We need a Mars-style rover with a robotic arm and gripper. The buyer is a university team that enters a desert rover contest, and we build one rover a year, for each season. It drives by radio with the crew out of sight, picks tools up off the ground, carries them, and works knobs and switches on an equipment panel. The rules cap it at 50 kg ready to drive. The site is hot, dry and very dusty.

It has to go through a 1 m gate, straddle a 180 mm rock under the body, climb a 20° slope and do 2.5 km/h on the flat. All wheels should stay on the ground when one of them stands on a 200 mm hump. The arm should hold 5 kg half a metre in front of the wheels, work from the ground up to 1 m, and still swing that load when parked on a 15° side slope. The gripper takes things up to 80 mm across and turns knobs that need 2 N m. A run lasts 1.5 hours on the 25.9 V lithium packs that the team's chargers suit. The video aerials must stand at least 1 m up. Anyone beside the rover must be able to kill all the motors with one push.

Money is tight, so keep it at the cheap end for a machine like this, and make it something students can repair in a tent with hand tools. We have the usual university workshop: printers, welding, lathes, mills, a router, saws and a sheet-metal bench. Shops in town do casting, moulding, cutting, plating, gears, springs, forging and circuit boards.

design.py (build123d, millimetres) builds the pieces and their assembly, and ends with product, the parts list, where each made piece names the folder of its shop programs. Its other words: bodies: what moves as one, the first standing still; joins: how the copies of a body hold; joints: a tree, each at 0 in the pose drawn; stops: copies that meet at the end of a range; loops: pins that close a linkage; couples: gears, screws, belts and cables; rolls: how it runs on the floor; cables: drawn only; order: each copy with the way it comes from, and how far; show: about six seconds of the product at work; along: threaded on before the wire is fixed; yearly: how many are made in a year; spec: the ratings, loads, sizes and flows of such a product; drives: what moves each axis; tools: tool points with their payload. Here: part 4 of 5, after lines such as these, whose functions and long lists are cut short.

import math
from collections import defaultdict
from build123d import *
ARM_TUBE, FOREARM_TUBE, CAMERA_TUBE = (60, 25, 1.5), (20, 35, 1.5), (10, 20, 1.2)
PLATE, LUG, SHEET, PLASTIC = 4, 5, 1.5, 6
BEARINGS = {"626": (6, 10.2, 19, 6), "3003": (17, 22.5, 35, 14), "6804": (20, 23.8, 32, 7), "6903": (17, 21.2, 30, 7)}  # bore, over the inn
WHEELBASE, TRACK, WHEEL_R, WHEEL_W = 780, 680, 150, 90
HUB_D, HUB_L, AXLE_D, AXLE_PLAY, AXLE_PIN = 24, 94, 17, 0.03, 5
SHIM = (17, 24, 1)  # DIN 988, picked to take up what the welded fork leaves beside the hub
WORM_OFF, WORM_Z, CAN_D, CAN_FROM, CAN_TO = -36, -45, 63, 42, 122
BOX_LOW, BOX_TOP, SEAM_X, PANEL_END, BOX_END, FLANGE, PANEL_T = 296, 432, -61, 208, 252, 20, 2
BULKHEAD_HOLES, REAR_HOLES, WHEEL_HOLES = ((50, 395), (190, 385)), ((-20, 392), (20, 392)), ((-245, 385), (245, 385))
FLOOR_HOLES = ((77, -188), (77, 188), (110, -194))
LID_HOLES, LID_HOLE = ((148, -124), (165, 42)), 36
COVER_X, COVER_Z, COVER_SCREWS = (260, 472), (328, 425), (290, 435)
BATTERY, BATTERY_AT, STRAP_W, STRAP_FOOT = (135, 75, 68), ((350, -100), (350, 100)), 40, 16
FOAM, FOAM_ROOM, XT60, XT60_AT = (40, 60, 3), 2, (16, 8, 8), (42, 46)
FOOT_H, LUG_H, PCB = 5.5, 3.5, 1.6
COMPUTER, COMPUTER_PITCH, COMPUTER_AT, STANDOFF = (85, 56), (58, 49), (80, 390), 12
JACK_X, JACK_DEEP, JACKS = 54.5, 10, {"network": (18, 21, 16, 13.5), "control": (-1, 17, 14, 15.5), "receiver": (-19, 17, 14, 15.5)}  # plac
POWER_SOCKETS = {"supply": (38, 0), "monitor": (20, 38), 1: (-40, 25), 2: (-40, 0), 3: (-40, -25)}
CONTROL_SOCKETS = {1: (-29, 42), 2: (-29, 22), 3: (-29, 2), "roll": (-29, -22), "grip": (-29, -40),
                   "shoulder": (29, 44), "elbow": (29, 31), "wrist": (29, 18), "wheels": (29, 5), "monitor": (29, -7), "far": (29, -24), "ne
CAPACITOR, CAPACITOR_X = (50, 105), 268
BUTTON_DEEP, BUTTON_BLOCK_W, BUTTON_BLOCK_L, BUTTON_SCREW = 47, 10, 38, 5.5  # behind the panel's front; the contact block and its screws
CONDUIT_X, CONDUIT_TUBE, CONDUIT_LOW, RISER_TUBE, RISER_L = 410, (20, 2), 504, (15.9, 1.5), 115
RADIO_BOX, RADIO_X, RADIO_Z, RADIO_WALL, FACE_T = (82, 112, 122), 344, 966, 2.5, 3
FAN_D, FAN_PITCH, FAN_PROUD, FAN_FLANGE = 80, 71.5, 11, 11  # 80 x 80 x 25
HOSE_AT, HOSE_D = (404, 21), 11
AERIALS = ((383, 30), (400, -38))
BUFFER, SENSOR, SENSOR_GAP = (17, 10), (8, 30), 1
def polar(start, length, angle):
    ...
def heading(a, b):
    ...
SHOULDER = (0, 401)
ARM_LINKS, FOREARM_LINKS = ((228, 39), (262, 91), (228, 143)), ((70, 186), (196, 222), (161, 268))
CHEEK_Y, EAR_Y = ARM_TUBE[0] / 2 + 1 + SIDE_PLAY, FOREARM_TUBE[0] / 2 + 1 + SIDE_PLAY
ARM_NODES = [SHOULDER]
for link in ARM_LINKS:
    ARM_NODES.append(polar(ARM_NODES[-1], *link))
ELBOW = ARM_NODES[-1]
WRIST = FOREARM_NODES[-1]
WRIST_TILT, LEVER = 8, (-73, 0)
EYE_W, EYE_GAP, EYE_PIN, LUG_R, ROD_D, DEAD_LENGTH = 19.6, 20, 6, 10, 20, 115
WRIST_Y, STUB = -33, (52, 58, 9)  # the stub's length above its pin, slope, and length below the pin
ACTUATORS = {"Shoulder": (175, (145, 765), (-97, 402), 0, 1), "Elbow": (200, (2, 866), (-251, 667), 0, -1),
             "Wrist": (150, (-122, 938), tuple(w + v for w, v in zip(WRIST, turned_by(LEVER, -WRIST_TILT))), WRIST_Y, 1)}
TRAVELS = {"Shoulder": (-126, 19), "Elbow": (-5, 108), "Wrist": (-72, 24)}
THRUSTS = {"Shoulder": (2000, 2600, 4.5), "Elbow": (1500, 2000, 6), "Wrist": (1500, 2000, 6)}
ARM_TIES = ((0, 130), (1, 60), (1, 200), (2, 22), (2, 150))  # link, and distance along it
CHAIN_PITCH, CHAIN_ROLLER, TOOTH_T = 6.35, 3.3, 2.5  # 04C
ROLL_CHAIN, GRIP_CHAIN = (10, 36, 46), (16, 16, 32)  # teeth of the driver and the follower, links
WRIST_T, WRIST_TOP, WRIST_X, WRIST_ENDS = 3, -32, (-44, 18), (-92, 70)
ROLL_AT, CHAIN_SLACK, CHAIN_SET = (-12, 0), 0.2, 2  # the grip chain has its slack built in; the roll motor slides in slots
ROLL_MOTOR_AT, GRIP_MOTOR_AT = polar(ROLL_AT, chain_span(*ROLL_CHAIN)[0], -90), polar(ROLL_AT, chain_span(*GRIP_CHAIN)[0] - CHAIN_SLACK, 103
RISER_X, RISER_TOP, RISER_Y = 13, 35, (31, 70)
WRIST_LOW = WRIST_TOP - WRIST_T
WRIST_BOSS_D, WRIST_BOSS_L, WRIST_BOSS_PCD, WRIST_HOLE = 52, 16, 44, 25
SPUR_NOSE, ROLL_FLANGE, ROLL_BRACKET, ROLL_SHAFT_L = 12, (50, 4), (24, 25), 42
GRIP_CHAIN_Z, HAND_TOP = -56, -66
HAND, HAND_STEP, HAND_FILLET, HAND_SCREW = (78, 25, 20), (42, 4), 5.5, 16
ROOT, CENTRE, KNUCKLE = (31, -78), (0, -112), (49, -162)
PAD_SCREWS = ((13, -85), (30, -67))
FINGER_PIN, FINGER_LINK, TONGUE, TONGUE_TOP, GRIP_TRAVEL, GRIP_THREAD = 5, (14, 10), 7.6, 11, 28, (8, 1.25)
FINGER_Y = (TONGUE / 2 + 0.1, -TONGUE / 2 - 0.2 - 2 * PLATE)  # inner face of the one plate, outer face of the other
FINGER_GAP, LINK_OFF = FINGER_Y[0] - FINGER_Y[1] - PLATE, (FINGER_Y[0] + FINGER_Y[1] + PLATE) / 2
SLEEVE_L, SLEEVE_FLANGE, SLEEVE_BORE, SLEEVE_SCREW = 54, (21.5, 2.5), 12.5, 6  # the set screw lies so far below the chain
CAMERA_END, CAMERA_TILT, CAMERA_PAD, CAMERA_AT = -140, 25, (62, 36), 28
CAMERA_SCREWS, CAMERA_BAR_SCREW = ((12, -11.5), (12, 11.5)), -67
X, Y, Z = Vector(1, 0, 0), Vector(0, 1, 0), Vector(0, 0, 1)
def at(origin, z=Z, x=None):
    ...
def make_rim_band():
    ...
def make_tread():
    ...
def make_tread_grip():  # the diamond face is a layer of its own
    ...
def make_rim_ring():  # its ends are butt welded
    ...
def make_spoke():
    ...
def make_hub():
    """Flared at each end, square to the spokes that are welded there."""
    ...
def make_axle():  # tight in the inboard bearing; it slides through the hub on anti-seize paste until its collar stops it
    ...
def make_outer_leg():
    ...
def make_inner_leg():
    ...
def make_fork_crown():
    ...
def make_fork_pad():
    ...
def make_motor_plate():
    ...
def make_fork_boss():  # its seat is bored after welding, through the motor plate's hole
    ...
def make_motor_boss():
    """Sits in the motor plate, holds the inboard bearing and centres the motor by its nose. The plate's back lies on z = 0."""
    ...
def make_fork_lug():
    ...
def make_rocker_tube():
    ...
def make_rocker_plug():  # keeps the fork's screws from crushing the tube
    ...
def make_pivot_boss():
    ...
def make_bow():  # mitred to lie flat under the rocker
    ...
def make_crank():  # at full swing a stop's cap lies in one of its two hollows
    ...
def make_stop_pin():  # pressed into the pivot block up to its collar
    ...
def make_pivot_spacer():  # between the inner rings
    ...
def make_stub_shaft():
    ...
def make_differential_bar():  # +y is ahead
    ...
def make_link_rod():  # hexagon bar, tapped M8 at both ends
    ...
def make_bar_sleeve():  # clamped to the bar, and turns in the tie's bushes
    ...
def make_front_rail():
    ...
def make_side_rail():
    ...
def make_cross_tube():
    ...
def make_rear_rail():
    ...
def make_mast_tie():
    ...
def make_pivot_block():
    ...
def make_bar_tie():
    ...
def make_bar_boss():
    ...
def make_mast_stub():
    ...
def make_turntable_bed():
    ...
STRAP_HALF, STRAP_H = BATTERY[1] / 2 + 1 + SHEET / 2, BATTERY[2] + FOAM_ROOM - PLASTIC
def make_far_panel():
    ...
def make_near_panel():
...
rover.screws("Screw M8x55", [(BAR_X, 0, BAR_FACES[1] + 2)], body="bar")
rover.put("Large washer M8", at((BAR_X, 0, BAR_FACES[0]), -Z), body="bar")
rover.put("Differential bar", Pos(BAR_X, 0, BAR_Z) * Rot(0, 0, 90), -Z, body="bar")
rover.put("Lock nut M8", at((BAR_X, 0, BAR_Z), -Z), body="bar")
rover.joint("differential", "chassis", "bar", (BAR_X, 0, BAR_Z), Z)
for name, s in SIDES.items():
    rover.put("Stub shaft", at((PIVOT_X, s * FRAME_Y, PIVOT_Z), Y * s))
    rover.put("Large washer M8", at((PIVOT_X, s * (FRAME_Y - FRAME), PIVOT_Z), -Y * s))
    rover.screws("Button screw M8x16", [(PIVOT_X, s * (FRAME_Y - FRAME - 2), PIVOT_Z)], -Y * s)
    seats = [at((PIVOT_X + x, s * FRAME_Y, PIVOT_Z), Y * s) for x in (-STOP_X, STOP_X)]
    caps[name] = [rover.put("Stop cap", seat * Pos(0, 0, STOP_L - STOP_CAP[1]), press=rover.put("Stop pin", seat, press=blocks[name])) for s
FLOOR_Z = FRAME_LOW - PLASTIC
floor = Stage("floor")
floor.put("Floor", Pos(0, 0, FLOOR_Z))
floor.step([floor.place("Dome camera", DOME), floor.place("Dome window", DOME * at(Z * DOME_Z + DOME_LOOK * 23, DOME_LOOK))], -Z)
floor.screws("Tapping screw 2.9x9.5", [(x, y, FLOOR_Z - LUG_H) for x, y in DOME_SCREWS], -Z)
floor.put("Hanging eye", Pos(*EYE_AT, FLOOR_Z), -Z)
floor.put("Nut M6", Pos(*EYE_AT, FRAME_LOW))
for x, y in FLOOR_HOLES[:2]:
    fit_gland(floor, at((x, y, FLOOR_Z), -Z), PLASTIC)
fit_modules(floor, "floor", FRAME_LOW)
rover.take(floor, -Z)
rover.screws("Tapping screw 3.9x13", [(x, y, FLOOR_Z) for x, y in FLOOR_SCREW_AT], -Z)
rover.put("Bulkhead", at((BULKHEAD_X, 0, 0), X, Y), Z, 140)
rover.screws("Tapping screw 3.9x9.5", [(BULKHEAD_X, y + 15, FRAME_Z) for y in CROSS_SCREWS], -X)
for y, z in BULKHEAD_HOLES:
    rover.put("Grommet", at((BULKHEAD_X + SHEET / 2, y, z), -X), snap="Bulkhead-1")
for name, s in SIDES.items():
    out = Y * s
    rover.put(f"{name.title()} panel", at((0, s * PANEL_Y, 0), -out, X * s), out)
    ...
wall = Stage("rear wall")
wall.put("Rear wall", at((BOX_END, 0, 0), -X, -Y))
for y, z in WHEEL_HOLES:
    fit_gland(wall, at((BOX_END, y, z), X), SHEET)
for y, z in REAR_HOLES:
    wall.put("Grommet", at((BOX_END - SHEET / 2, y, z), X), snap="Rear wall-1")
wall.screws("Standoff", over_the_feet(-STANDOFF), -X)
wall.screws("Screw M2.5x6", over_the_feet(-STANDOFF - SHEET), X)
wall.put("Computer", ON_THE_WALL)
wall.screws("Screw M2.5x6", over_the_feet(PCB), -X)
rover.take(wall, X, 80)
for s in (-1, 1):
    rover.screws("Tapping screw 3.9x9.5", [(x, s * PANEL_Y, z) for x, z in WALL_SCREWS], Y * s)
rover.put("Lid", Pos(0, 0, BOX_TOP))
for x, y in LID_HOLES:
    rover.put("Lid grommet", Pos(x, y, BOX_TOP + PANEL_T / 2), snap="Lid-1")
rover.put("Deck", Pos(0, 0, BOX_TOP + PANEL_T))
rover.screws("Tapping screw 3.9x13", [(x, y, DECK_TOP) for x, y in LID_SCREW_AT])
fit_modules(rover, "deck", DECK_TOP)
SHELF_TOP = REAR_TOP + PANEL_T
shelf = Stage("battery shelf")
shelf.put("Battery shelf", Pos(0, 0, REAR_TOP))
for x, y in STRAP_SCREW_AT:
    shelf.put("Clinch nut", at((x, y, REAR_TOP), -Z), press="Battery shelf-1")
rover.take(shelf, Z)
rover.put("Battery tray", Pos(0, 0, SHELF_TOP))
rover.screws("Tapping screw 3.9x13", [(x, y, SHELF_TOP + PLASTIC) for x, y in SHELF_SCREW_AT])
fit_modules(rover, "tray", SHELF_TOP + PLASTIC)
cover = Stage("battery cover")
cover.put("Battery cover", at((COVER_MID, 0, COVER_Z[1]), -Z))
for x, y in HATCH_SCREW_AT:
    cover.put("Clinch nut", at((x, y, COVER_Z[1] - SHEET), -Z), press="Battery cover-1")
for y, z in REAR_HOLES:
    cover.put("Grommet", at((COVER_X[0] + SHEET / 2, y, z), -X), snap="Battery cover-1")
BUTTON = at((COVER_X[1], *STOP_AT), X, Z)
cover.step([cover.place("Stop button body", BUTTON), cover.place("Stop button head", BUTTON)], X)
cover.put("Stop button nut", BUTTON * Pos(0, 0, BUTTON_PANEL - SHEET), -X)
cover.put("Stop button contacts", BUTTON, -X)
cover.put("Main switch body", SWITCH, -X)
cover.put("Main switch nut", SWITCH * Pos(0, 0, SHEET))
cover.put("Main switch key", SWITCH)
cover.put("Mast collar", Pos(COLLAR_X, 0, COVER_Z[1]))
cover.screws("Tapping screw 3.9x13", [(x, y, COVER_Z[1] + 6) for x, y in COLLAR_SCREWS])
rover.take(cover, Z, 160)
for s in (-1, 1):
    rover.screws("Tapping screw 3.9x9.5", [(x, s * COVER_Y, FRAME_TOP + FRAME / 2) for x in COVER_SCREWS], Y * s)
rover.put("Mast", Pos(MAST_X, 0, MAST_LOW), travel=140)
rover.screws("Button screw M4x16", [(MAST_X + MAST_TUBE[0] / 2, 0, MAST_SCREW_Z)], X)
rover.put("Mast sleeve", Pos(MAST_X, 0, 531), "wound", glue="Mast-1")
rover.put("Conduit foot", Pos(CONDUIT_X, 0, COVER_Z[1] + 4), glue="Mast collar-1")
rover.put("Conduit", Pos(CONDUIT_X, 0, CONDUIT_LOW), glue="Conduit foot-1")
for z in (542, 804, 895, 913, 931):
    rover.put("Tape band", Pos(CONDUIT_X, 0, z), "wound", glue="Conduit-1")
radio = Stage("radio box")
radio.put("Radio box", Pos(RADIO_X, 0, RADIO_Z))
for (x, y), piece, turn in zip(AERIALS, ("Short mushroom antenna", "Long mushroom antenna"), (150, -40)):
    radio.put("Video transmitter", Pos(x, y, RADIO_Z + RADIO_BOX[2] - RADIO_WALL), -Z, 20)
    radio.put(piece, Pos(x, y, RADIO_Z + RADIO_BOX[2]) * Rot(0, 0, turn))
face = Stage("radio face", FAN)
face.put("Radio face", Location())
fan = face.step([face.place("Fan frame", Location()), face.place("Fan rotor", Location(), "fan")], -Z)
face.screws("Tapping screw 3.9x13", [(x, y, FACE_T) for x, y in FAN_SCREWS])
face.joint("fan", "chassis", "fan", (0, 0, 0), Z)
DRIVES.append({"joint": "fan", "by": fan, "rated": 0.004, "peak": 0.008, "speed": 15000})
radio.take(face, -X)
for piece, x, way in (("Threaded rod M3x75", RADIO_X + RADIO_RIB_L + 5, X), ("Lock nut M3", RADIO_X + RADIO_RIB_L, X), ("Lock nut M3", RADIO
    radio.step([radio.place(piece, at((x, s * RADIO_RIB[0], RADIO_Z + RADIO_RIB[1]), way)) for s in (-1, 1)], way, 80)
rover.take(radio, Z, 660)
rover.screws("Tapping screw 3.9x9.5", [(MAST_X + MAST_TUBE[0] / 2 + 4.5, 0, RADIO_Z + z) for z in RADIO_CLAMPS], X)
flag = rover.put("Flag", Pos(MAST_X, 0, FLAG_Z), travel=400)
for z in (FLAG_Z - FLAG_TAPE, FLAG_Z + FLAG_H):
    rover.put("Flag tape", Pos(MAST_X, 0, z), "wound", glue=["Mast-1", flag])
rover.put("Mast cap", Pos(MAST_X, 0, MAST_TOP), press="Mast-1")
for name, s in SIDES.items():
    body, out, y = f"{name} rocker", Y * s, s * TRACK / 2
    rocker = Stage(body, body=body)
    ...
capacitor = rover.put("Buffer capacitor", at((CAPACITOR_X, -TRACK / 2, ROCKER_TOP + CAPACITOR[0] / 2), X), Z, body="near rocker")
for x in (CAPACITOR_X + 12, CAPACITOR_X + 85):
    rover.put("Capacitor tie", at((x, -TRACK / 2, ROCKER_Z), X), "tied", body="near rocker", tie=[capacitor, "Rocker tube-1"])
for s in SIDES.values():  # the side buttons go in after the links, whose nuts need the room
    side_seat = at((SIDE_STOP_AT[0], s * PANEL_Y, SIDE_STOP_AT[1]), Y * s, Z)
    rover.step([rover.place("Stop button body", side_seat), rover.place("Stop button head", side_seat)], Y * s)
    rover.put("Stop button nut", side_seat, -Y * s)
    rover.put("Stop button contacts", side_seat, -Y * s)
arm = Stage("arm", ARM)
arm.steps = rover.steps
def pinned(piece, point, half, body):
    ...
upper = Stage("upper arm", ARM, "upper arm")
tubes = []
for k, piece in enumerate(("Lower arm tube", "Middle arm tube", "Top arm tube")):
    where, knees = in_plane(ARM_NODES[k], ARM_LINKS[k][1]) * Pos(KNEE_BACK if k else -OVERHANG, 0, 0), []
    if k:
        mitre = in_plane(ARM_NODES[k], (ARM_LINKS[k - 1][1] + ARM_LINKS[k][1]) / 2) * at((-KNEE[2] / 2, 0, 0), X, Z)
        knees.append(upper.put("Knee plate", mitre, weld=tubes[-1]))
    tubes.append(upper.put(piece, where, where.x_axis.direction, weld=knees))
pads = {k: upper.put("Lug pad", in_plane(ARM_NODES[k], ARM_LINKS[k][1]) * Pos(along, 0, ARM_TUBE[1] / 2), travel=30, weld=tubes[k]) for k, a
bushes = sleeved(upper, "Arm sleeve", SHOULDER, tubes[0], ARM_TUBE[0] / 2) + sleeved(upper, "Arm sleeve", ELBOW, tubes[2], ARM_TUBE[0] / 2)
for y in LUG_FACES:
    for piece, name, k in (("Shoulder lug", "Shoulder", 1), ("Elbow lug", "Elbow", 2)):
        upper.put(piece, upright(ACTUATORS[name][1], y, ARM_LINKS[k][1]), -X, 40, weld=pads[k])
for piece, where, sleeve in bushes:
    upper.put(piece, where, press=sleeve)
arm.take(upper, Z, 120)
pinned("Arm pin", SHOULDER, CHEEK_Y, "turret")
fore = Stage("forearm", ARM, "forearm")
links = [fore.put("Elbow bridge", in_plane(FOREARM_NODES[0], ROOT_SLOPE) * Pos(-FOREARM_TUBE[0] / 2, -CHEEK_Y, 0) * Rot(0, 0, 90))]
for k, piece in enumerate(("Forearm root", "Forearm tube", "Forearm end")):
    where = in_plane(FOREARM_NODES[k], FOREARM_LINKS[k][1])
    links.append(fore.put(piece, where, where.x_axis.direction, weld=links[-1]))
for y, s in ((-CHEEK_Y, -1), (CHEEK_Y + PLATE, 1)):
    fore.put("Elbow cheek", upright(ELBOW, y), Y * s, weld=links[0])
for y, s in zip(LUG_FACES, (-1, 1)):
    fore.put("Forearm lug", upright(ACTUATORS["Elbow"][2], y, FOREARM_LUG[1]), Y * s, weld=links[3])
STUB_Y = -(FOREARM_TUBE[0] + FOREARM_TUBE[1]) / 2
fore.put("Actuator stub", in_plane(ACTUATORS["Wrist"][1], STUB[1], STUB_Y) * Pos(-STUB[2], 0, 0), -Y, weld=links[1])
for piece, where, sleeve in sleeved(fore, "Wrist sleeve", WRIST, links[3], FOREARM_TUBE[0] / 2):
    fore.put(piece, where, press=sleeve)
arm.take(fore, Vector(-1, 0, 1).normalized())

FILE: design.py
pinned("Arm pin", ELBOW, CHEEK_Y, "forearm")

WRIST_FRAME = ARM * in_plane(WRIST, -WRIST_TILT)
wrist = Stage("wrist", WRIST_FRAME, "wrist")
plate = wrist.put("Wrist plate", Pos(0, 0, WRIST_LOW))
for y in (-EAR_Y, EAR_Y + PLATE):
    wrist.put("Wrist ear", upright((0, 0), y), Z, weld=plate)
for y in LUG_FACES:
    wrist.put("Wrist lever", upright(LEVER, WRIST_Y + y), Z, weld=plate)
riser = wrist.put("Motor riser", Location(), weld=plate)
BAR_MID = (RISER_Y[0] - CAMERA_TUBE[0] / 2, RISER_TOP - CAMERA_TUBE[1] / 2)
post = wrist.put("Camera post", in_plane((WRIST_X[0] + CAMERA_TUBE[1] / 2 + 2, WRIST_TOP), 90, BAR_MID[0]), Z, weld=plate)
camera_bar = wrist.put("Camera bar", Pos(CAMERA_END, *BAR_MID), weld=[riser, post])
CAMERA = in_plane((CAMERA_END, BAR_MID[1]), CAMERA_TILT - 90, BAR_MID[0]) * Rot(180, 0, 0) * Pos(-11, 0, 0)
wrist.put("Camera pad", CAMERA, weld=camera_bar)
CAMERA *= Pos(CAMERA_AT, 0, PLATE)
wrist.step([wrist.place("Wrist camera", CAMERA), wrist.place("Camera window", CAMERA * at((74, 0, 36), X))], CAMERA.z_axis.direction)
wrist.screws("Button screw M4x10", [(CAMERA * Pos(x, y, -PLATE)).position for x, y in CAMERA_SCREWS], -CAMERA.z_axis.direction)
wrist.screws("Tapping screw 2.9x6.5", [(CAMERA_BAR_SCREW, BAR_MID[0] - CAMERA_TUBE[0] / 2, BAR_MID[1])], -Y)
HAND_FRAME = Pos(*ROLL_AT)
seat = Stage("wrist bearing", WRIST_FRAME * HAND_FRAME, "wrist")
seat.bearing("3003", Pos(0, 0, WRIST_LOW - HAND_RING), seat.put("Wrist boss", Pos(0, 0, WRIST_LOW - WRIST_BOSS_L)), "sleeve")
wrist.take(seat, -Z)
wrist.screws("Countersunk screw M4x10", [(ROLL_AT[0] + x, ROLL_AT[1] + y, WRIST_TOP) for x, y in WRIST_BOLTS])
ROLL_CHAIN_Z = HAND_TOP + TOOTH_T / 2
ROLL_TURN, ROLL_PHASE, _ = chain_phases(ROLL_CHAIN, ROLL_MOTOR_AT)
GRIP_TURN, GRIP_PHASE, SLEEVE_PHASE = chain_phases(GRIP_CHAIN, GRIP_MOTOR_AT)
ROLL_PHASE, GRIP_PHASE, SLEEVE_PHASE = ROLL_PHASE % (360 / ROLL_CHAIN[0]) + 180, GRIP_PHASE % (360 / GRIP_CHAIN[0]) + 180, SLEEVE_PHASE % (360 / GRIP_CHAIN[1]) + 180
ROLL_AXIS, GRIP_AXIS, SLEEVE_AXIS = Pos(*ROLL_MOTOR_AT) * Rot(0, 0, ROLL_PHASE), Pos(*GRIP_MOTOR_AT) * Rot(0, 0, GRIP_PHASE), Pos(*ROLL_AT) * Rot(0, 0, SLEEVE_PHASE)
sleeve = wrist.put("Grip sleeve", SLEEVE_AXIS * Pos(0, 0, WRIST_LOW), travel=110, body="sleeve")
wrist.put("Wrist spacer", at((*ROLL_AT, WRIST_LOW - HAND_RING), -Z), body="sleeve")


def set_screw(piece, axis, radius, z, body):
    return wrist.put(piece, axis * at((radius, 0, z), X), travel=15, body=body)


driven = wrist.put("Sleeve sprocket", SLEEVE_AXIS * at((0, 0, GRIP_CHAIN_Z), -Z), body="sleeve")
set_screw("Set screw M3x4", SLEEVE_AXIS, SLEEVE_FLAT[0] + 4, GRIP_CHAIN_Z - SLEEVE_SCREW, "sleeve")
wrist.put("Grip shaft bush", Pos(*GRIP_MOTOR_AT, WRIST_TOP), travel=20, press=plate)
wrist.put("Grip shaft", GRIP_AXIS, travel=100, body="grip shaft")
grip_motor = wrist.step([wrist.place("Grip motor", Pos(*GRIP_MOTOR_AT, RISER_TOP)), wrist.place("Grip motor shaft", GRIP_AXIS * Pos(0, 0, RISER_TOP), "grip shaft")], Z)
wrist.screws("Screw M3x8", [(x, y, RISER_TOP - WRIST_T) for x, y in PLANET_BOLTS], -Z)
set_screw("Set screw M4x5", GRIP_AXIS, 8, GRIP_SHAFT_TOP - 7, "grip shaft")
driver = wrist.put("Grip sprocket", GRIP_AXIS * Pos(0, 0, GRIP_CHAIN_Z), -Z, body="grip shaft")
set_screw("Set screw M3x6", GRIP_AXIS, 9.3, GRIP_CHAIN_Z + 4, "grip shaft")
wrist.put("Grip chain", Pos(*GRIP_MOTOR_AT, GRIP_CHAIN_Z) * Rot(0, 0, GRIP_TURN) * Pos(-CHAIN_SLACK / 2, 0, 0), "wound")

hand = Stage("hand", WRIST_FRAME * HAND_FRAME, "hand")
block = hand.put("Hand block", Pos(0, 0, HAND_TOP))
hand.bearing("3003", Pos(0, 0, HAND_TOP - HAND_RING), block, "sleeve")
hand.put("Roll sprocket", Pos(0, 0, HAND_TOP))
hand.screws("Button screw M3x10", [(x, y, HAND_TOP + TOOTH_T) for x, y in HAND_BOLTS])
wrist.take(hand, -Z)
wrist.put("Circlip", Pos(*ROLL_AT, HAND_TOP - HAND_RING - CIRCLIP[2]), -Z, body="sleeve", snap=sleeve)
wrist.put("Push rod", HAND_FRAME * Pos(0, 0, CENTRE[1]), -Z, body="push rod")
stop_washer = wrist.put("Large washer M4", Pos(*ROLL_AT, ROD_TOP), travel=80, body="push rod")
wrist.put("Button screw M4x10", Pos(*ROLL_AT, ROD_TOP + 1), travel=80, body="push rod")
for name, s in (("rear", 1), ("front", -1)):
    side = HAND_FRAME * Rot(0, 0, 90 - 90 * s)
    finger = Stage(f"{name} finger", WRIST_FRAME * side, f"{name} finger")
    layers = [finger.put(piece, upright(CENTRE, y)) for piece, y in (("Finger plate", FINGER_Y[0] + PLATE), ("Finger pad", FINGER_Y[0]), ("Finger plate", FINGER_Y[1] + PLATE))]
    finger.screws("Button screw M3x25", [(x, FINGER_Y[1], CENTRE[1] + z) for x, z in PAD_SCREWS], -Y)
    finger.screws("Lock nut M3", [(x, FINGER_Y[0] + PLATE, CENTRE[1] + z) for x, z in PAD_SCREWS], Y)
    finger.put("Finger facing", upright(CENTRE, FINGER_Y[0] + PLATE), -X, glue=layers)
    wrist.take(finger, X * s)
    joining = Stage(name, WRIST_FRAME * side, f"{name} finger link")
    joining.steps = wrist.steps
    joining.put("Finger link", upright(ROOT, LINK_OFF + FINGER_LINK[1] / 2, heading(ROOT, KNUCKLE)), X)
    for piece, (x, z), y, long, body in (("Shoulder screw 5x25", ROOT, -HAND[1] / 2, 25, "hand"), ("Shoulder screw 5x20", KNUCKLE, FINGER_Y[1], 20, finger.body)):
        joining.screws(piece, [(x, y, z)], -Y, body)
        joining.screws("Lock nut M4", [(x, y + long, z)], Y, body)
    joining.joint(finger.name, "push rod", finger.body, (0, 0, CENTRE[1]), Y)
    joining.joint(joining.body, "hand", joining.body, (ROOT[0], 0, ROOT[1]), Y)
    LOOPS.append({"between": [finger.body, joining.body], "at": joining.point(KNUCKLE[0], 0, KNUCKLE[1]), "axis": joining.way(Y)})
wrist.screws("Shoulder screw 5x25", [(ROLL_AT[0], -12.5, CENTRE[1])], -Y, "push rod")
wrist.screws("Lock nut M4", [(ROLL_AT[0], 12.5, CENTRE[1])], Y, "push rod")
arm.take(wrist, -Z)
pinned("Wrist pin", WRIST, EAR_Y, "wrist")
wrist.steps = rover.steps
roll_motor = wrist.step([wrist.place("Roll motor", Pos(*ROLL_MOTOR_AT, WRIST_TOP)), wrist.place("Roll motor shaft", ROLL_AXIS * Pos(0, 0, WRIST_TOP), "roll pinion")], Z)
outrigger = Stage("roll bracket", WRIST_FRAME * Pos(*ROLL_MOTOR_AT, WRIST_LOW), "wrist")
outrigger.bearing("626", at((0, 0, BEARINGS["626"][3] - ROLL_BRACKET[1]), -Z), outrigger.put("Roll bracket", Location()), "roll pinion")
wrist.take(outrigger, -Z, 50)
wrist.screws("Screw M3x12", [(x, y, WRIST_LOW - ROLL_FLANGE[1]) for x, y in SPUR_BOLTS], -Z)
wrist.put("Pinion spacer", at((*ROLL_MOTOR_AT, WRIST_LOW - ROLL_BRACKET[1]), -Z), body="roll pinion")
wrist.put("Roll pinion", ROLL_AXIS * at((0, 0, ROLL_CHAIN_Z), -Z), body="roll pinion")
set_screw("Set screw M3x4", ROLL_AXIS, 6.5, ROLL_CHAIN_Z - 7, "roll pinion")
wrist.put("Roll chain", Pos(*ROLL_MOTOR_AT, ROLL_CHAIN_Z) * Rot(0, 0, ROLL_TURN), "wound")
TOOL_PLUG = at((96, 60, -77), Vector(20, 0, -9).normalized(), Y)
wrist.put("Tool plug", TOOL_PLUG)

for name, on, moves, point in (("shoulder", "turret", "upper arm", SHOULDER), ("elbow", "upper arm", "forearm", ELBOW), ("wrist pitch", "forearm", "wrist", WRIST)):
    arm.joint(name, on, moves, (point[0], 0, point[1]), Y)
wrist.joint("wrist roll", "wrist", "hand", (*ROLL_AT, HAND_TOP), Z, [-180, 180])
wrist.joint("roll pinion", "wrist", "roll pinion", (*ROLL_MOTOR_AT, ROLL_CHAIN_Z), Z)
wrist.joint("grip shaft", "wrist", "grip shaft", (*GRIP_MOTOR_AT, GRIP_CHAIN_Z), Z)
wrist.joint("sleeve", "wrist", "sleeve", (*ROLL_AT, GRIP_CHAIN_Z), Z)
wrist.joint("grip", "hand", "push rod", (*ROLL_AT, CENTRE[1]), -Z, [0, GRIP_TRAVEL], "slide")
STOPS.append({"joint": "grip", "at": GRIP_TRAVEL, "between": [stop_washer, sleeve]})
COUPLES += [{"follows": "roll pinion", "drive": "wrist roll", "between": ["Roll pinion-1", "Roll sprocket-1"], "belt": "Roll chain-1"},
            {"follows": "sleeve", "drive": "grip", "ratio": 360 / GRIP_THREAD[1], "between": [sleeve, "Push rod-1"]},
            {"follows": "grip shaft", "drive": "sleeve", "between": [driver, driven], "belt": "Grip chain-1"}]
DRIVES += [{"joint": "wrist roll", "by": roll_motor, "rated": 2.4, "peak": 6, "speed": 58},
           {"joint": "grip", "by": grip_motor, "rated": 700, "peak": 1400, "speed": 4, "brake": True, "with": "wrist roll"}]

# Each actuator: the body that carries it, and the one that it pushes.
for name, on, pushes in (("Shoulder", "upper arm", "turret"), ("Elbow", "upper arm", "forearm"), ("Wrist", "forearm", "wrist")):
    stroke, rear, front, y, side = ACTUATORS[name]
    case, rod = f"{name.lower()} actuator", f"{name.lower()} rod"
    UNIT = in_plane(rear, heading(rear, front), y) * at((0, 0, 0), X, Z * side)
    parts = [arm.place(f"{name} actuator body", UNIT, case), arm.place(f"{name} actuator motor", UNIT * Pos(-38, 0, 70), case),
             arm.place(f"{name} actuator cap", UNIT * Pos(0, 0, stroke + DEAD_LENGTH - 27), case), arm.place(f"{name} actuator rod", UNIT * Pos(0, 0, math.dist(rear, front)), rod)]
    arm.step(parts, -UNIT.x_axis.direction, 40)
    for (x, z), body in ((rear, on), (front, pushes)):
        if name == "Wrist" and body == on:
            arm.put("Eye spacer", upright((x, z), -FOREARM_TUBE[0] / 2 - FOREARM_TUBE[2]), Rot(0, -STUB[1], 0).x_axis.direction, 80, body)
            arm.screws("Shoulder screw 6x55", [(x, STUB_Y - FOREARM_TUBE[1] / 2, z)], -Y, body)
            arm.screws("Lock nut M5", [(x, FOREARM_TUBE[0] / 2, z)], Y, body)
        elif body == "turret":  # the nut goes in first, between the lug and the nose's post
            arm.put("Lock nut M5", at((x, LUG_FACES[1], z), Y), -X, 40, body)
            arm.screws("Shoulder screw 6x30", [(x, -LUG_FACES[1], z)], -Y, body)
        else:
            s = -1 if name == "Wrist" else 1
            arm.screws("Shoulder screw 6x30", [(x, y + s * LUG_FACES[1], z)], Y * s, body)
            arm.screws("Lock nut M5", [(x, y - s * LUG_FACES[1], z)], -Y * s, body)
    arm.joint(case, on, case, (rear[0], y, rear[1]), Y)
    arm.joint(rod, case, rod, (front[0], y, front[1]), UNIT.z_axis.direction, list(TRAVELS[name]), "slide")
    LOOPS.append({"between": [rod, pushes], "at": arm.point(front[0], y, front[1]), "axis": arm.way(Y)})
    DRIVES.append({"joint": rod, "by": parts[::3], **dict(zip(("rated", "peak", "speed"), THRUSTS[name])), "brake": True})
for k, along in ARM_TIES:
    arm.put("Arm tie", in_plane(ARM_NODES[k], ARM_LINKS[k][1]) * at((along, 0, 0), X), "tied", body="upper arm", tie=tubes[k])

# ---- The packs go in last, through the hatch
for x, y in BATTERY_AT:
    rover.put("Battery", Pos(x, y, SHELF_TOP) * Rot(0, 0, 180 * (y > 0)), travel=90)
    strap = Stage(f"strap {len(PLACES['Battery'])}", Pos(x, y, SHELF_TOP + PLASTIC))
    strap.put("Battery foam", at((0, 0, STRAP_H), -Z), glue=strap.put("Battery strap", Rot(0, 0, 90)))
    rover.take(strap, Z, 90)
rover.step([rover.place("Button screw M4x16", Pos(x, y, SHELF_TOP + PLASTIC + SHEET)) for x, y in STRAP_SCREW_AT], Z, 100)
rover.put("Battery hatch", Pos(COVER_MID, 0, COVER_Z[1]), [Z * 230, X * -70, Y * -450])
rover.screws("Button screw M4x6", [(x, y, COVER_Z[1] + SHEET) for x, y in HATCH_SCREW_AT])
ORDER += rover.steps


# ================================================================ Electrics
# Rails
#   Battery, 25.9 V: two 10 Ah packs, each by 6 mm2 through its own 40 A fuse to the main switch on the back; 16 mm2 from there to the contactor.
#   All returns meet on the bus bar; the power board's shares a stud with the precharger's. The packs come out through the hatch to be charged, and go back equally full.
#   Drive, 25.9 V, 60 A: behind the contactor. The three stop buttons, in series, feed the precharger, which fills the capacitor through 10 ohm (2.9 A, 0.2 s)
#   and only at 90% of the battery's voltage passes that feed on to the coil. So the contacts close on under 3 V, and any button cuts every motor.
#   12 V 5 A and 5 V 5 A: from the converter, ahead of the contactor, behind the 10 A logic fuse, which also feeds the stop buttons; 1.5 mm2.
# Drives, each with both leads in one sheath
#   Four wheel motors, 6 A, 14 A stalled: two on each channel of the wheel driver, each behind a 10 A fuse of the fuse block; 2 x 2.5 mm2 in braid.
#   The fuse block's other two ways, 20 A each, feed the capacitor (2 x 2.5 mm2) and the power board (4 mm2); each has its own return to the bus bar.
#   Shoulder and elbow actuators, 1.5 A: arm driver 1, limited to 2 A each, fuse F1 5 A; 2 x 1 mm2 and three cores for the potentiometer.
#   Wrist actuator, likewise, and turntable motor, 7 A stalled and limited to 4 A (14 N m at its shaft): arm driver 2, fuse F2 7.5 A; 2 x 1 mm2.
#   Roll motor, 1.5 A, and grip motor, limited to 2.4 A (1400 N on the push rod): arm driver 3, fuse F3 5 A; 2 x 1 mm2 and four cores for the encoder.
#   The cores of potentiometers and encoders go on from the drivers to the control board. The actuators' end switches are wired inside them.
#   No brakes: worms and lead screws hold every axis but the roll, whose load hangs on its axis.
# Control and sensors
#   Radio (12 V, whip antenna by coaxial cable): computer, dome camera and wrist camera by the blue network cables.
#   Computer (5 V): control board and satellite receiver by USB.
#   Control board: speed and direction to the arm drivers by jumpers, a serial line to the wheel driver, the drive rail's voltage from the power board.
#   It stops all drives half a second after the radio's last command, an actuator whose potentiometer reads zero, and the turntable at its two end sensors.
#   By the two encoders it turns the grip's sleeve with the hand, so that a roll leaves the grip as it is, and keeps both ranges;
#   the roll's zero is set by eye and stored, the grip's is found at its stop washer.
#   12 V: to the dome camera, to the corner camera, to the wrist camera and a spare plug in the grey hose, and up the conduit to two video transmitters; through the stop buttons' second contacts to the fan.
#   Video: corner camera and dome camera each to one transmitter, by two coaxial cables in the mast's hose.
CABLES = []
BLACK, RED, BLUE, YELLOW, GREY, BRAID = "black rubber", "red plastic", "#1b7fd4 plastic", "#e8c23a plastic", "#9a9aa2 plastic", "#23243a fabric"


def on(body, *corners, frame=Location()):
    return [(body, (frame * Pos(*corner)).position) for corner in corners]

def cable(d, finish, *runs):
    """Laid from corner to corner, each one rounded. Where it leaves one body for the next, the bend hangs free between them."""
    route = [corner for run in runs for corner in (run if isinstance(run, list) else on("chassis", run))]
    points = [p for _, p in route]
    ways = [(b - a).normalized() for a, b in zip(points, points[1:])]
    room = [(b - a).length * (0.9 if k in (0, len(ways) - 1) else 0.5) for k, (a, b) in enumerate(zip(points, points[1:]))]
    through = [(*route[0], ways[0])]
    for k in range(1, len(ways)):
        free = route[k][0] != route[k - 1][0]
        cut = min(room[k - 1], room[k], 200 if free else 8 * d)
        through += [(route[k - 1][0], points[k] - ways[k - 1] * cut, ways[k - 1]), (route[k][0], points[k] + ways[k] * cut, ways[k])]
    through.append((*route[-1], ways[-1]))
    apart = [b for a, b in zip([None] + through, through) if not a or (b[1] - a[1]).length > 0.5]
    CABLES.append({"d": d, "finish": finish, "through": [[body, tuple(point), tuple(way)] for body, point, way in apart]})


def terminal(name, x, y, z, copy=0):
    return (PLACES[name][copy] * Pos(x, y, z)).position


def above(point, z):
    return (*tuple(point)[:2], z)


def arch(d, finish, a, b, z):
    cable(d, finish, a, above(a, z), above(b, z), b)


def through_wall(k, dy, dz):
    """From the battery box forward into the electronics box."""
    y, z = REAR_HOLES[k]
    return on("chassis", (BOX_END + 45, y + dy, z + dz), (BOX_END - 45, y + dy, z + dz))


def through_lid(k, dx, dy, low, high):
    return on("chassis", *[(LID_HOLES[k][0] + dx, LID_HOLES[k][1] + dy, z) for z in (low, high)])


def up_to_deck(d, finish, start, k, dx, dy, low, high, *rest):
    """From a terminal in the box, up through one of the lid's holes."""
    cable(d, finish, start, above(start, low), through_lid(k, dx, dy, low, high), *rest)


def down_onto(point, z):
    return above(point, z), point


def up_from(point, z):
    return point, above(point, z)


BOARD = FOOT_H + PCB
wheel_terminal = lambda x, y=0: terminal("Wheel driver", x, 31 + y, BOARD + 16)
converter = lambda x, y: terminal("Converter", x, y, 20)
radio_port = lambda x, y=0: terminal("Radio", x, y, 30)
fuse_way = lambda k, side, dx=0: terminal("Fuse block", WAY_X[k] + dx, 15 * side, 22)  # fed at side 1, with a return terminal beside each fuse
bus = lambda k: terminal("Bus bar", WAY_X[k], 0, 20)
precharger = lambda x, y: terminal("Precharger", x, y, 24)
switch_stud = lambda s, dx=0: terminal("Main switch body", s * SWITCH_STUDS[0], 4, dx - SWITCH_BODY[1] - 9)
jack = lambda name: [terminal("Computer", JACK_X + out, JACKS[name][0], PCB + JACKS[name][3] / 2) for out in (-JACK_DEEP, 75)]
power_socket = lambda name, dy=0: terminal("Power board", *POWER_SOCKETS[name], PCB + 7) + Y * dy
control_socket = lambda name, dy=0: terminal("Control board", *CONTROL_SOCKETS[name], PCB + 7) + Y * dy
driver_output = lambda k, y: terminal("Arm driver", -29, y, BOARD + 7, k - 1)
LIVE, SWITCHED = (terminal("Contactor", x, 0, 56) for x in (16, -16))

# ---- Supply and stop circuit
for k, s in enumerate((-1, 1)):
    plus, negative = (terminal("Battery", XT60_AT[0] + 3.6 * pole, BATTERY[1] / 2 + XT60[1], XT60_AT[1], k) for pole in (1, -1))
    fuse, fused, stud = terminal("Main fuse", 20, 0, 20, k), terminal("Main fuse", -20, 0, 20, k), switch_stud(-1, 2.5 * s)
    cable(5, RED, plus, (plus.X, fuse.Y, plus.Z + 12), *down_onto(fuse, plus.Z + 16))
    cable(5, RED, *up_from(fused, 394), (385, 40 + 3 * s, 386), (stud.X, 40 + 3 * s, stud.Z), stud)
    cable(5, BLACK, negative, (negative.X, REAR_HOLES[0][0] + 3 * s, 387), through_wall(0, 3 * s, -5)[1:], *down_onto(bus(5 - k), 387))
stud = switch_stud(1, 2)
cable(7, RED, stud, (stud.X, 40, stud.Z), (385, 40, 404), (325, -20, 398), through_wall(0, 0, 5)[1:], *down_onto(LIVE, 397))
stud = switch_stud(1, -3)
cable(4, RED, stud, (stud.X, 48, stud.Z + 8), (385, 48, 412), *down_onto(terminal("Logic fuse", 8, 0, 22), 412))
arch(7, RED, SWITCHED, wheel_terminal(-5), 390)
arch(7, BLACK, bus(0), wheel_terminal(5), 378)
for k, s in ((2, -1), (3, 1)):
    arch(5, RED, SWITCHED + X * 3 * s, fuse_way(k, 1, -3), 400 + 3 * s)
arch(5, BLACK, bus(1), fuse_way(2, 1, 3), 350)
arch(4, BLACK, bus(2) + X * 3, fuse_way(3, 1, 3), 350)
arch(4, RED, fuse_way(3, -1, -3), power_socket("supply", -3.6), 388)
arch(4, BLACK, fuse_way(3, -1, 3), power_socket("supply", 3.6), 394)
cable(3, RED, *up_from(terminal("Logic fuse", -8, 0, 22), 393), through_wall(1, 6, 3), *down_onto(converter(24, -12), 395))
arch(3, BLACK, bus(3), converter(24, 12), 362)
ends = [(BUTTON * Pos(x * BUTTON_BLOCK_W / 2, s * BUTTON_BLOCK_L / 2, 8 - BUTTON_DEEP)).position for x, s in ((0, -1), (1, 1), (-1, 1))]
side_stop = lambda copy, s: terminal("Stop button contacts", 0, s * BUTTON_BLOCK_L / 2, 8 - BUTTON_DEEP, copy)
# Four cores, out and back for both contacts, go to the far side's button and on to the near side's. Beside the converter the two that come back join the rear button's lead.
cable(5, YELLOW, *up_from(converter(14, -4), 386), (136, 198, 386), (0, 198, 386), (-40, 246, 403), side_stop(2, 1))
cable(5, YELLOW, side_stop(2, -1), (-158, 246, 403), (-158, 246, 355), (25, 246, 355), (25, -246, 355), (-30, -246, 403), side_stop(1, -1))
cable(3.5, YELLOW, ends[0], ends[0] + Y * 42, (390, -27, 392), through_wall(0, -7, 0), *down_onto(converter(18, -12), 392))
cable(2.5, YELLOW, ends[1], ends[1] - Y * 16, above(ends[1] - Y * 16, 418), (ends[1].X, -32, 418), (380, -14, 412), through_wall(0, 7, 0), *down_onto(precharger(14, 5), 392))
arch(2.5, YELLOW, precharger(6, -5), terminal("Contactor", 24, -15, 46), 366)
arch(2.5, BLACK, precharger(-6, -5), terminal("Contactor", -24, -15, 46), 372)
arch(2.5, RED, precharger(-14, -5), SWITCHED + Y * 3, 378)
arch(2.5, BLACK, precharger(0, 5), bus(2), 368)
up_to_deck(5, BLACK, power_socket(1), 1, -5, -4, 372, 462, (66, 38, 462), (62, -12, 454), driver_output(1, 0))
up_to_deck(5, BLACK, power_socket(2), 0, -5, 4, 372, 462, (71, -162, 456), terminal("Arm driver", -24, -24, BOARD + 8, 1))
up_to_deck(5, BLACK, power_socket(3), 0, 5, 4, 372, 486, *down_onto(terminal("Arm driver", -24, 0, BOARD + 13, 2), 486))
up_to_deck(9, BLACK, fuse_way(2, -1), 0, 4.5, -4, 372, 476, (245, -128, 470), (275, -250, 440), on("near rocker", (330, -300, 412), (412, -322, 436), (410, -340, 386), (CAPACITOR_X + CAPACITOR[1], -TRACK / 2, 386)))

# ---- Control, cameras and radio
header = terminal("Computer", -20, -COMPUTER_PITCH[1] / 2, PCB + 8)
cable(3.5, RED, *up_from(converter(-20, -14), header.Z), header - X * 35, header)
arch(3.5, RED, converter(-20, 14), radio_port(-28), 358)
cable(5, BLUE, *jack("network"), *down_onto(radio_port(28, -10), 372))
dome_port = lambda dx, dy: (FLOOR_HOLES[2][0] + dx, FLOOR_HOLES[2][1] + dy, FLOOR_Z)
arch(5, BLUE, radio_port(14, -10), dome_port(-3, 0), 414)
arch(3, BLACK, converter(0, -14), dome_port(3, 3), 408)
up_to_deck(3, BLACK, radio_port(28, 12), 1, 0, 8, 385, 456, (150, 130, 446), (88, 160, 447), terminal("Whip antenna", 0, -9, 8))
cable(4, BLUE, *jack("control"), (185, 190, 392), through_lid(1, 5, -6, 392, 472), (205, 36, 472), (205, 30, 453), terminal("Control board", 0, 57, PCB + 6))
cable(3, GREY, *jack("receiver"), (178, 190, 406), through_lid(1, 6, 3, 406, 470), (200, 60, 470), (208, 60, 525), terminal("Satellite receiver", -10, 0, 106))
up_to_deck(3, GREY, terminal("Wheel driver", 0, -33, BOARD + 10), 0, 0, 8, 352, 478, *down_onto(control_socket("wheels"), 478))
up_to_deck(2.5, YELLOW, power_socket("monitor"), 1, 0, -8, 356, 492, *down_onto(control_socket("monitor"), 492))
for k, heights in ((1, (530, 520, 512, 524, 505)), (2, (508, 526, 498, 516, 490)), (3, (484, 476, 490, 480, 472))):
    for n, (colour, z) in enumerate(zip(("#f08a24 plastic", YELLOW, "white plastic", BLUE, BLACK), heights)):
        a, b = control_socket(k, 2.54 * (n - 2)), terminal("Arm driver", 25, 2.54 * (n - 2), BOARD + 9, k - 1)
        arch(1.6, colour, a, b, z)
for name, k, s, z in (("shoulder", 1, 1, 500), ("elbow", 1, -1, 494), ("wrist", 2, 1, 488), ("roll", 3, 1, 482), ("grip", 3, -1, 496)):  # low where the arm swings over them
    start, bend, rise = (terminal("Arm driver", x, s * y, BOARD + 9, k - 1) for x, y in ((-24, 24), (-24, 36), (32, 36)))
    cable(2.5, RED, start, bend, rise, above(rise + X * 14, z), *down_onto(control_socket(name), z))
to_the_corner = lambda d: on("chassis", (110 + d, 100 + d, 443), (50 + d, 165, 442), (50 + d, 236 + d, 442), (-40, 236 + d, 442), (-55, 248 + d, 470), terminal("Corner camera", 10, d, 31))
up_to_deck(3, BLACK, converter(-8, 14), 1, -6, 3, 380, 458, to_the_corner(0))
SPLICE = Vector(CONDUIT_X, 0, RADIO_Z + 30)
cable(5, BLACK, SPLICE, above(SPLICE, 404), (340, 17, 400), through_wall(1, -5, 4), *down_onto(converter(-8, -14), 396))
cable(HOSE_D, GREY, above(HOSE_AT, RADIO_Z + 10), above(HOSE_AT, 600), above(HOSE_AT, COVER_Z[1] - 6))
for k, (dy, dz), camera in ((0, (4, -4), [through_lid(1, 0, 3, 388, 462), to_the_corner(3.5)]), (1, (-1, -6), down_onto(dome_port(3, -3), 386))):
    way = (HOSE_AT[0], HOSE_AT[1] + 2 - 4 * k)
    cable(3, BLACK, *up_from(terminal("Video transmitter", 0, 0, -40, k), RADIO_Z + 55), above(way, RADIO_Z + 35), above(way, 392 + dz), through_wall(1, dy, dz), *camera)
for k in range(len(AERIALS)):
    socket = terminal("Video transmitter", 6, 0, -40, k)
    cable(2.5, RED, SPLICE, SPLICE + Z * 20, socket - Z * 20, socket)
cable(2.5, BLACK, SPLICE, SPLICE + Z * 31, terminal("Fan frame", 0, 0, -FAN_FLANGE))
cable(2.5, RED, ends[2], ends[2] - Y * 16, above(ends[2] - Y * 16, 372), (ends[2].X, -32, 372), (CONDUIT_X + 4.2, 0, 372), (CONDUIT_X + 4.2, 0, RADIO_Z + 69), terminal("Fan frame", 0, -8, -FAN_FLANGE))

# ---- Wheel and turntable motors
MOTOR_LEAD, WHEEL_LEAD = (WORM_OFF, CAN_FROM - 2.5, WORM_Z - CAN_D / 2), 9


def motor_lead(copy, long, name="Wheel"):
    return [terminal(f"{name} motor case", *(Vector(MOTOR_LEAD) - Z * out), copy) for out in (long, 0)]


REAR_WAY, FRONT_WAY = {-1: 0, 1: 4}, {-1: 1, 1: 5}  # of the fuse block, by side


def out_of_the_back(s):
    y, z = WHEEL_HOLES[s > 0]
    return on("chassis", *up_from(fuse_way(FRONT_WAY[s], -1), z), (165, y, z), (315, y, z), (290, s * 304, z - 4))


def under_the_floor(s):
    hole = FLOOR_HOLES[s > 0]
    return on("chassis", *up_from(fuse_way(REAR_WAY[s], -1), 418), above(hole, 418), above(hole, 232), (20, s * 235, 244))


for s in (-1, 1):
    for k in (REAR_WAY[s], FRONT_WAY[s]):
        for finish, pole in ((RED, -1), (BLACK, 1)):
            arch(3.6, finish, wheel_terminal(20 * s + 5 * pole, 3 - 6 * (k % 2)), fuse_way(k, 1, 3 * pole), 354 + 4 * pole)
cable(WHEEL_LEAD, BRAID, out_of_the_back(-1), (215, -316, 372), (150, -362, 376), (20, -378, 322),
      on("near rocker", (-110, -378, 308), (-245, -364, 368), (-305, -366, 366), (-310, -372, 298), (-358, -372, 304), (-354, -366, 384), (-365, -305, 366), (-425, -275, 316), (-482, -205, 278),
         (-470, -150, 200), *motor_lead(0, 45)[1:]))
cable(WHEEL_LEAD, BRAID, out_of_the_back(1), (210, 316, 372), (100, 335, 373),
      on("far rocker", (-80, 345, 371), (-170, 345, 371), (-255, 315, 371), (-298, 315, 326), (-364, 315, 326), (-362, 317, 377), (-292, 321, 379), (-302, 300, 305), (-255, 200, 297), (-300, 150, 262), *motor_lead(2, 50)))
for name, s, copy in (("near", -1, 1), ("far", 1, 3)):
    bend, lead = motor_lead(copy, 40)
    cable(WHEEL_LEAD, BRAID, under_the_floor(s), on(f"{name} rocker", (-70, s * 290, 245), (70, s * 328, 320), (300, s * 328, 320), (bend.X - 20, s * 190, 300), bend, lead))
y, z = BULKHEAD_HOLES[0]
cable(7, BLACK, *reversed(motor_lead(0, 30, "Turntable")), (5, 100, 218), (5, 100, 330), (-8, y, z), (100, y, z), through_lid(0, -5, -5, z, 472), (70, -190, 466), (22, -172, 454), (26, -124, 454), driver_output(2, -16))
for k, (name, s) in enumerate(SIDES.items()):
    end = terminal("End sensor", 0, 0, -SENSOR[1], 1 - k)
    cable(3, BLACK, *up_from(end, 275), (end.X + 10, s * 95, 275), (-60, s * 95, 345), (0, s * 90, 350), (0, y + 7 * s, z), (100, y + 7 * s, z), through_lid(1, 4 - 4 * k, -1, z, 480 + 4 * k), *down_onto(control_socket(name), 480 + 4 * k))


# ---- Up the arm
def up_the_arm(out, y, last=2):
    """Along the far side of the upper arm, so far behind its centre line."""
    bends = [polar(ARM_NODES[k], out, (ARM_LINKS[k - 1][1] + ARM_LINKS[k][1]) / 2 - 90) for k in range(1, last + 1)]
    return on("upper arm", *[(x, y, z) for x, z in bends], frame=ARM)


def off_the_deck(n, start):
    """Along the deck's front edge, and in a loop that lets the turntable and the shoulder turn."""
    x, z = 56 - 6 * (n % 3), 446 + 7 * (n // 3)
    return (on("chassis", start, (x, start.Y, start.Z), (x, 120 + 6 * n, z), (-40, 170 + 6 * n, 425))
            + on("upper arm", (-110 - 4 * n, 110 + 6 * n, 395), (0, 42 + 3 * n, 415 + 2 * n), frame=ARM))


def gland(name, long):
    unit = ARM.inverse() * PLACES[f"{name} actuator body"][0]
    return on(f"{name.lower()} actuator", *[(unit * Pos(-44, 0, 15 - out)).position for out in (long, 0)], frame=ARM)


def over_the_elbow(y, dz):
    return on("upper arm", (60, 40 + dz, 880 + dz), frame=ARM) + on("forearm", (-40, 48 + dz, 875 + dz), (-110, y + 8, 925 + dz), frame=ARM)


def down_the_forearm(y):
    return on("forearm", (-170, y, 945), (-310, y, 822), frame=ARM)


cable(5, BLACK, off_the_deck(0, driver_output(1, 16)), up_the_arm(12, 35, 1), on("upper arm", (186, 35, 770), (120, 45, 800), (75, 40, 770), (62, 15, 812), frame=ARM), gland("Shoulder", 36))
cable(5, BLACK, off_the_deck(1, driver_output(1, -16)), up_the_arm(6, 35), on("upper arm", (110, 38, 835), (70, 36, 830), (15, 34, 785), (-15, 30, 720), (45, 10, 715), frame=ARM), gland("Elbow", 40))
cable(5, BLACK, off_the_deck(2, driver_output(2, 16)), up_the_arm(0, 35), over_the_elbow(16, 0), on("forearm", (-130, 16, 995), frame=ARM), gland("Wrist", 45))
cable(5, BLACK, off_the_deck(3, driver_output(3, 16)), up_the_arm(12, 41), over_the_elbow(14, 6), down_the_forearm(14),
      on("forearm", (-312, 4, 780), (-305, -62, 776), (-250, -62, 775), frame=ARM), on("wrist", (-195, -62, 722), (-232, -64, 700), frame=ARM),
      on("wrist", (SPUR_AT[0] + 12, SPUR_AT[1], WRIST_TOP + 100), (SPUR_AT[0] + 12, SPUR_AT[1], WRIST_TOP + 63), frame=WRIST_FRAME))
cable(5, BLACK, off_the_deck(4, driver_output(3, -16)), up_the_arm(6, 41), over_the_elbow(20, -6), down_the_forearm(20),
      on("wrist", (GRIP_MOTOR_AT[0] - 22, 22, RISER_TOP + 52), (GRIP_MOTOR_AT[0] - 52, 45, RISER_TOP + 56), (GRIP_MOTOR_AT[0] - 46, GRIP_MOTOR_AT[1], RISER_TOP + 92),
         (GRIP_MOTOR_AT[0] - 17.7, GRIP_MOTOR_AT[1], RISER_TOP + 90), frame=WRIST_FRAME))
y, z = BULKHEAD_HOLES[1]
CAMERA_PLUG = (CAMERA * Pos(44, 0, 6)).position
cable(5, BLUE, radio_port(0), above(radio_port(0), z - 8), (75, y, z - 8), (-60, y, z - 8), on("upper arm", (-150, 125, 388), (-60, 46, 412), (45, 40, 450), frame=ARM), up_the_arm(0, 41, 1),
      on("upper arm", (176, 42, 735), (35, 38, 738), (-5, 38, 790), (-5, 40, 890), frame=ARM), on("forearm", (-95, 30, 905), (-250, 16, 790), (-250, 36, 710), frame=ARM),
      on("wrist", (62, 82, -30), (50, 74, -105), (10, 76, -90), (-45, 78, -52), (-85, 22, -50), CAMERA_PLUG + Y * -8, frame=WRIST_FRAME))
IN_THE_HOSE = (on("chassis", *up_from(converter(-26, 0), z + 1), (95, y, z + 1), (-60, y, z + 1)) + on("upper arm", (-150, 130, 400), (-60, 50, 422), (45, 48, 462), frame=ARM) + up_the_arm(8, 48)
               + over_the_elbow(26, -12) + on("forearm", (-258, 18, 800), (-255, 45, 720), frame=ARM) + on("wrist", (70, 85, -40), frame=WRIST_FRAME))
cable(9, GREY, IN_THE_HOSE, on("wrist", (-60, 92, -62), (-85, 30, -58), CAMERA_PLUG, frame=WRIST_FRAME))
cable(5, BLACK, IN_THE_HOSE, on("wrist", *[(TOOL_PLUG * Pos(0, 0, -out)).position for out in (25, 0)], frame=WRIST_FRAME))


def copies(name, piece):
    return [place * piece for place in PLACES[name]]


if __name__ == "__main__":
    assembly = Compound(children=[
        *copies("Rim band", make_rim_band()),  # Rim band
        *copies("Rim ring", make_rim_ring()),  # Rim ring
        *copies("Spoke", make_spoke()),  # Spoke
        *copies("Hub", make_hub()),  # Hub
        *copies("Tread", make_tread()),  # Tread

        *copies("Tread grip", make_tread_grip()),  # Tread grip
        *copies("Finger facing", make_finger_facing()),  # Finger facing
        *copies("Outer leg", make_outer_leg()),  # Outer leg
        *copies("Inner leg", make_inner_leg()),  # Inner leg
        *copies("Fork crown", make_fork_crown()),  # Fork crown
        *copies("Axle", make_axle()),  # Axle
        *copies("Fork pad", make_fork_pad()),  # Fork pad
        *copies("Motor plate", make_motor_plate()),  # Motor plate
        *copies("Fork boss", make_fork_boss()),  # Fork boss
        *copies("Fork lug", make_fork_lug()),  # Fork lug
        *copies("Motor boss", make_motor_boss()),  # Motor boss
        *copies("Rocker tube", make_rocker_tube()),  # Rocker tube
        *copies("Pivot boss", make_pivot_boss()),  # Pivot boss
        *copies("Bow", make_bow()),  # Bow
        *copies("Crank", make_crank()),  # Crank
        *copies("Stub shaft", make_stub_shaft()),  # Stub shaft
        *copies("Turret plate", make_turret_plate()),  # Turret plate
        *copies("Turret nose", make_turret_nose()),  # Turret nose
        *copies("Nose post", make_nose_post()),  # Nose post
        *copies("Nose lug", make_nose_lug()),  # Nose lug
        *copies("Shoulder cheek", make_shoulder_cheek()),  # Shoulder cheek
        *copies("Lower arm tube", make_lower_arm_tube()),  # Lower arm tube
        *copies("Middle arm tube", make_middle_arm_tube()),  # Middle arm tube
        *copies("Top arm tube", make_top_arm_tube()),  # Top arm tube
        *copies("Arm sleeve", make_arm_sleeve()),  # Arm sleeve
        *copies("Shoulder lug", make_shoulder_lug()),  # Shoulder lug
        *copies("Elbow lug", make_elbow_lug()),  # Elbow lug
        *copies("Elbow bridge", make_elbow_bridge()),  # Elbow bridge
        *copies("Forearm root", make_forearm_root()),  # Forearm root
        *copies("Forearm tube", make_forearm_tube()),  # Forearm tube
        *copies("Forearm end", make_forearm_end()),  # Forearm end
        *copies("Elbow cheek", make_elbow_cheek()),  # Elbow cheek
        *copies("Forearm lug", make_forearm_lug()),  # Forearm lug
        *copies("Actuator stub", make_actuator_stub()),  # Actuator stub
        *copies("Wrist sleeve", make_wrist_sleeve()),  # Wrist sleeve
        *copies("Arm pin", make_arm_pin()),  # Arm pin
        *copies("Wrist pin", make_wrist_pin()),  # Wrist pin
        *copies("Wrist plate", make_wrist_plate()),  # Wrist plate
        *copies("Wrist boss", make_wrist_boss()),  # Wrist boss
        *copies("Wrist ear", make_wrist_ear()),  # Wrist ear
        *copies("Wrist lever", make_wrist_lever()),  # Wrist lever
        *copies("Motor riser", make_motor_riser()),  # Motor riser
        *copies("Camera bar", make_camera_bar()),  # Camera bar
        *copies("Camera post", make_camera_post()),  # Camera post
        *copies("Camera pad", make_camera_pad()),  # Camera pad
        *copies("Knee plate", make_knee_plate()),  # Knee plate
        *copies("Lug pad", make_lug_pad()),  # Lug pad
        *copies("Pivot spacer", make_pivot_spacer()),  # Pivot spacer
        *copies("Spindle spacer", make_spindle_spacer()),  # Spindle spacer
        *copies("Seal collar", make_seal_collar()),  # Seal collar
        *copies("Wrist spacer", make_wrist_spacer()),  # Wrist spacer
        *copies("Bar sleeve", make_bar_sleeve()),  # Bar sleeve
        *copies("Grip shaft", make_grip_shaft()),  # Grip shaft
        *copies("Push rod", make_push_rod()),  # Push rod
        *copies("Front rail", make_front_rail()),  # Front rail
        *copies("Side rail", make_side_rail()),  # Side rail
        *copies("Cross tube", make_cross_tube()),  # Cross tube
        *copies("Rear rail", make_rear_rail()),  # Rear rail
        *copies("Pivot block", make_pivot_block()),  # Pivot block
        *copies("Bar tie", make_bar_tie()),  # Bar tie
        *copies("Bar boss", make_bar_boss()),  # Bar boss
        *copies("Mast tie", make_mast_tie()),  # Mast tie
        *copies("Mast stub", make_mast_stub()),  # Mast stub
        *copies("Turntable bed", make_turntable_bed()),  # Turntable bed
        *copies("Rocker plug", make_rocker_plug()),  # Rocker plug
        *copies("Stop pin", make_stop_pin()),  # Stop pin
        *copies("Differential bar", make_differential_bar()),  # Differential bar
        *copies("Link rod", make_link_rod()),  # Link rod
        *copies("Roll bracket", make_roll_bracket()),  # Roll bracket
        *copies("Spindle housing", make_spindle_housing()),  # Spindle housing
        *copies("Conduit foot", make_conduit_foot()),  # Conduit foot
        *copies("Hand block", make_hand_block()),  # Hand block
        *copies("Finger link", make_finger_link()),  # Finger link
        *copies("Finger plate", make_finger_plate()),  # Finger plate
        *copies("Mast", make_mast()),  # Mast
        *copies("Near panel", make_near_panel()),  # Near panel
        *copies("Far panel", make_far_panel()),  # Far panel
        *copies("Wing", make_wing()),  # Wing
        *copies("Strap", make_strap()),  # Strap
        *copies("Seam strap", make_seam_strap()),  # Seam strap
        *copies("Front tab", make_front_tab()),  # Front tab
        *copies("Rear wall", make_rear_wall()),  # Rear wall
        *copies("Lid", make_lid()),  # Lid
        *copies("Bulkhead", make_bulkhead()),  # Bulkhead
        *copies("Battery cover", make_battery_cover()),  # Battery cover
        *copies("Battery hatch", make_battery_hatch()),  # Battery hatch
        *copies("Lid tab", make_lid_tab()),  # Lid tab
        *copies("Battery shelf", make_battery_shelf()),  # Battery shelf
        *copies("Battery strap", make_battery_strap()),  # Battery strap
        *copies("Deck", make_deck()),  # Deck
        *copies("Battery tray", make_battery_tray()),  # Battery tray
        *copies("Floor", make_floor()),  # Floor
        *copies("Radio face", make_radio_face()),  # Radio face
        *copies("Conduit", make_conduit()),  # Conduit
        *copies("Mast collar", make_mast_collar()),  # Mast collar
        *copies("Finger pad", make_finger_pad()),  # Finger pad
        *copies("Near guard", make_near_guard()),  # Near guard
        *copies("Far guard", make_far_guard()),  # Far guard
        *copies("Radio box", make_radio_box()),  # Radio box
        *copies("Turntable gear", make_turntable_gear()),  # Turntable gear
        *copies("Pinion", make_pinion()),  # Pinion
        *copies("Spindle", make_spindle()),  # Spindle
        *copies("Roll sprocket", make_roll_sprocket()),  # Roll sprocket
        *copies("Grip sleeve", make_grip_sleeve()),  # Grip sleeve
        *copies("Power board", make_power_board()),  # Power board
        *copies("Control board", make_control_board()),  # Control board
        *copies("Screw M2.5x6", screw("ISO4762", 2.5, 6)),  # Screw M2.5x6
        *copies("Screw M3x8", screw("ISO4762", 3, 8)),  # Screw M3x8
        *copies("Screw M3x12", screw("ISO4762", 3, 12)),  # Screw M3x12
        *copies("Threaded rod M3x75", screw("ROD", 3, 75)),  # Threaded rod M3x75
        *copies("Screw M5x16", screw("ISO4762", 5, 16)),  # Screw M5x16
        *copies("Screw M6x30", screw("ISO4762", 6, 30)),  # Screw M6x30
        *copies("Screw M8x12", screw("ISO4762", 8, 12)),  # Screw M8x12
        *copies("Screw M8x35", screw("ISO4762", 8, 35)),  # Screw M8x35
        *copies("Screw M8x40", screw("ISO4762", 8, 40)),  # Screw M8x40
        *copies("Screw M8x55", screw("ISO4762", 8, 55)),  # Screw M8x55
        *copies("Countersunk screw M4x10", screw("ISO10642", 4, 10)),  # Countersunk screw M4x10
        *copies("Countersunk screw M6x16", screw("ISO10642", 6, 16)),  # Countersunk screw M6x16
        *copies("Button screw M3x10", screw("ISO7380", 3, 10)),  # Button screw M3x10
        *copies("Button screw M3x25", screw("ISO7380", 3, 25)),  # Button screw M3x25
        *copies("Button screw M4x6", screw("ISO7380", 4, 6)),  # Button screw M4x6
        *copies("Button screw M4x10", screw("ISO7380", 4, 10)),  # Button screw M4x10
        *copies("Button screw M4x16", screw("ISO7380", 4, 16)),  # Button screw M4x16
        *copies("Button screw M6x10", screw("ISO7380", 6, 10)),  # Button screw M6x10
        *copies("Button screw M6x20", screw("ISO7380", 6, 20)),  # Button screw M6x20
        *copies("Button screw M6x45", screw("ISO7380", 6, 45)),  # Button screw M6x45
        *copies("Button screw M8x16", screw("ISO7380", 8, 16)),  # Button screw M8x16
        *copies("Set screw M3x4", screw("ISO4026", 3, 4)),  # Set screw M3x4
        *copies("Set screw M3x6", screw("ISO4026", 3, 6)),  # Set screw M3x6
        *copies("Set screw M4x5", screw("ISO4026", 4, 5)),  # Set screw M4x5
        *copies("Tapping screw 2.9x6.5", screw("TAPPING", 2.9, 6.5)),  # Tapping screw 2.9x6.5
        *copies("Tapping screw 2.9x9.5", screw("TAPPING", 2.9, 9.5)),  # Tapping screw 2.9x9.5
        *copies("Tapping screw 2.9x13", screw("TAPPING", 2.9, 13)),  # Tapping screw 2.9x13
        *copies("Tapping screw 3.9x9.5", screw("TAPPING", 3.9, 9.5)),  # Tapping screw 3.9x9.5
        *copies("Tapping screw 3.9x13", screw("TAPPING", 3.9, 13)),  # Tapping screw 3.9x13
        *copies("Lock nut M3", nut(3)),  # Lock nut M3
        *copies("Lock nut M4", nut(4)),  # Lock nut M4
        *copies("Lock nut M5", nut(5)),  # Lock nut M5
        *copies("Lock nut M8", nut(8)),  # Lock nut M8
        *copies("Lock nut M16", nut(16)),  # Lock nut M16
        *copies("Thin nut M8", nut(8, thin=True)),  # Thin nut M8
        *copies("Nut M6", nut(6, thin=True)),  # Nut M6
        *copies("Washer M6", washer(6.4, 12, 1.6)),  # Washer M6
        *copies("Large washer M16", washer(17, 50, 3)),  # Large washer M16
        *copies("Large washer M4", washer(4.3, 12, 1)),  # Large washer M4
        *copies("Large washer M8", washer(8.4, 24, 2)),  # Large washer M8
        *copies("Shoulder screw 5x20", shoulder_screw(5, 20)),  # Shoulder screw 5x20
        *copies("Shoulder screw 5x25", shoulder_screw(5, 25)),  # Shoulder screw 5x25
        *copies("Shoulder screw 6x30", shoulder_screw(6, 30)),  # Shoulder screw 6x30
        *copies("Shoulder screw 6x55", shoulder_screw(6, 55)),  # Shoulder screw 6x55
        *copies("Axle pin", spring_pin(AXLE_PIN, HUB_D)),  # Axle pin
        *copies("Shim ring", washer(*SHIM)),  # Shim ring
        *copies("Bearing 626 inner ring", inner_ring("626")),  # Bearing 626 inner ring
        *copies("Bearing 626 outer ring", outer_ring("626")),  # Bearing 626 outer ring
        *copies("Bearing 3003 inner ring", inner_ring("3003")),  # Bearing 3003 inner ring
        *copies("Bearing 3003 outer ring", outer_ring("3003")),  # Bearing 3003 outer ring
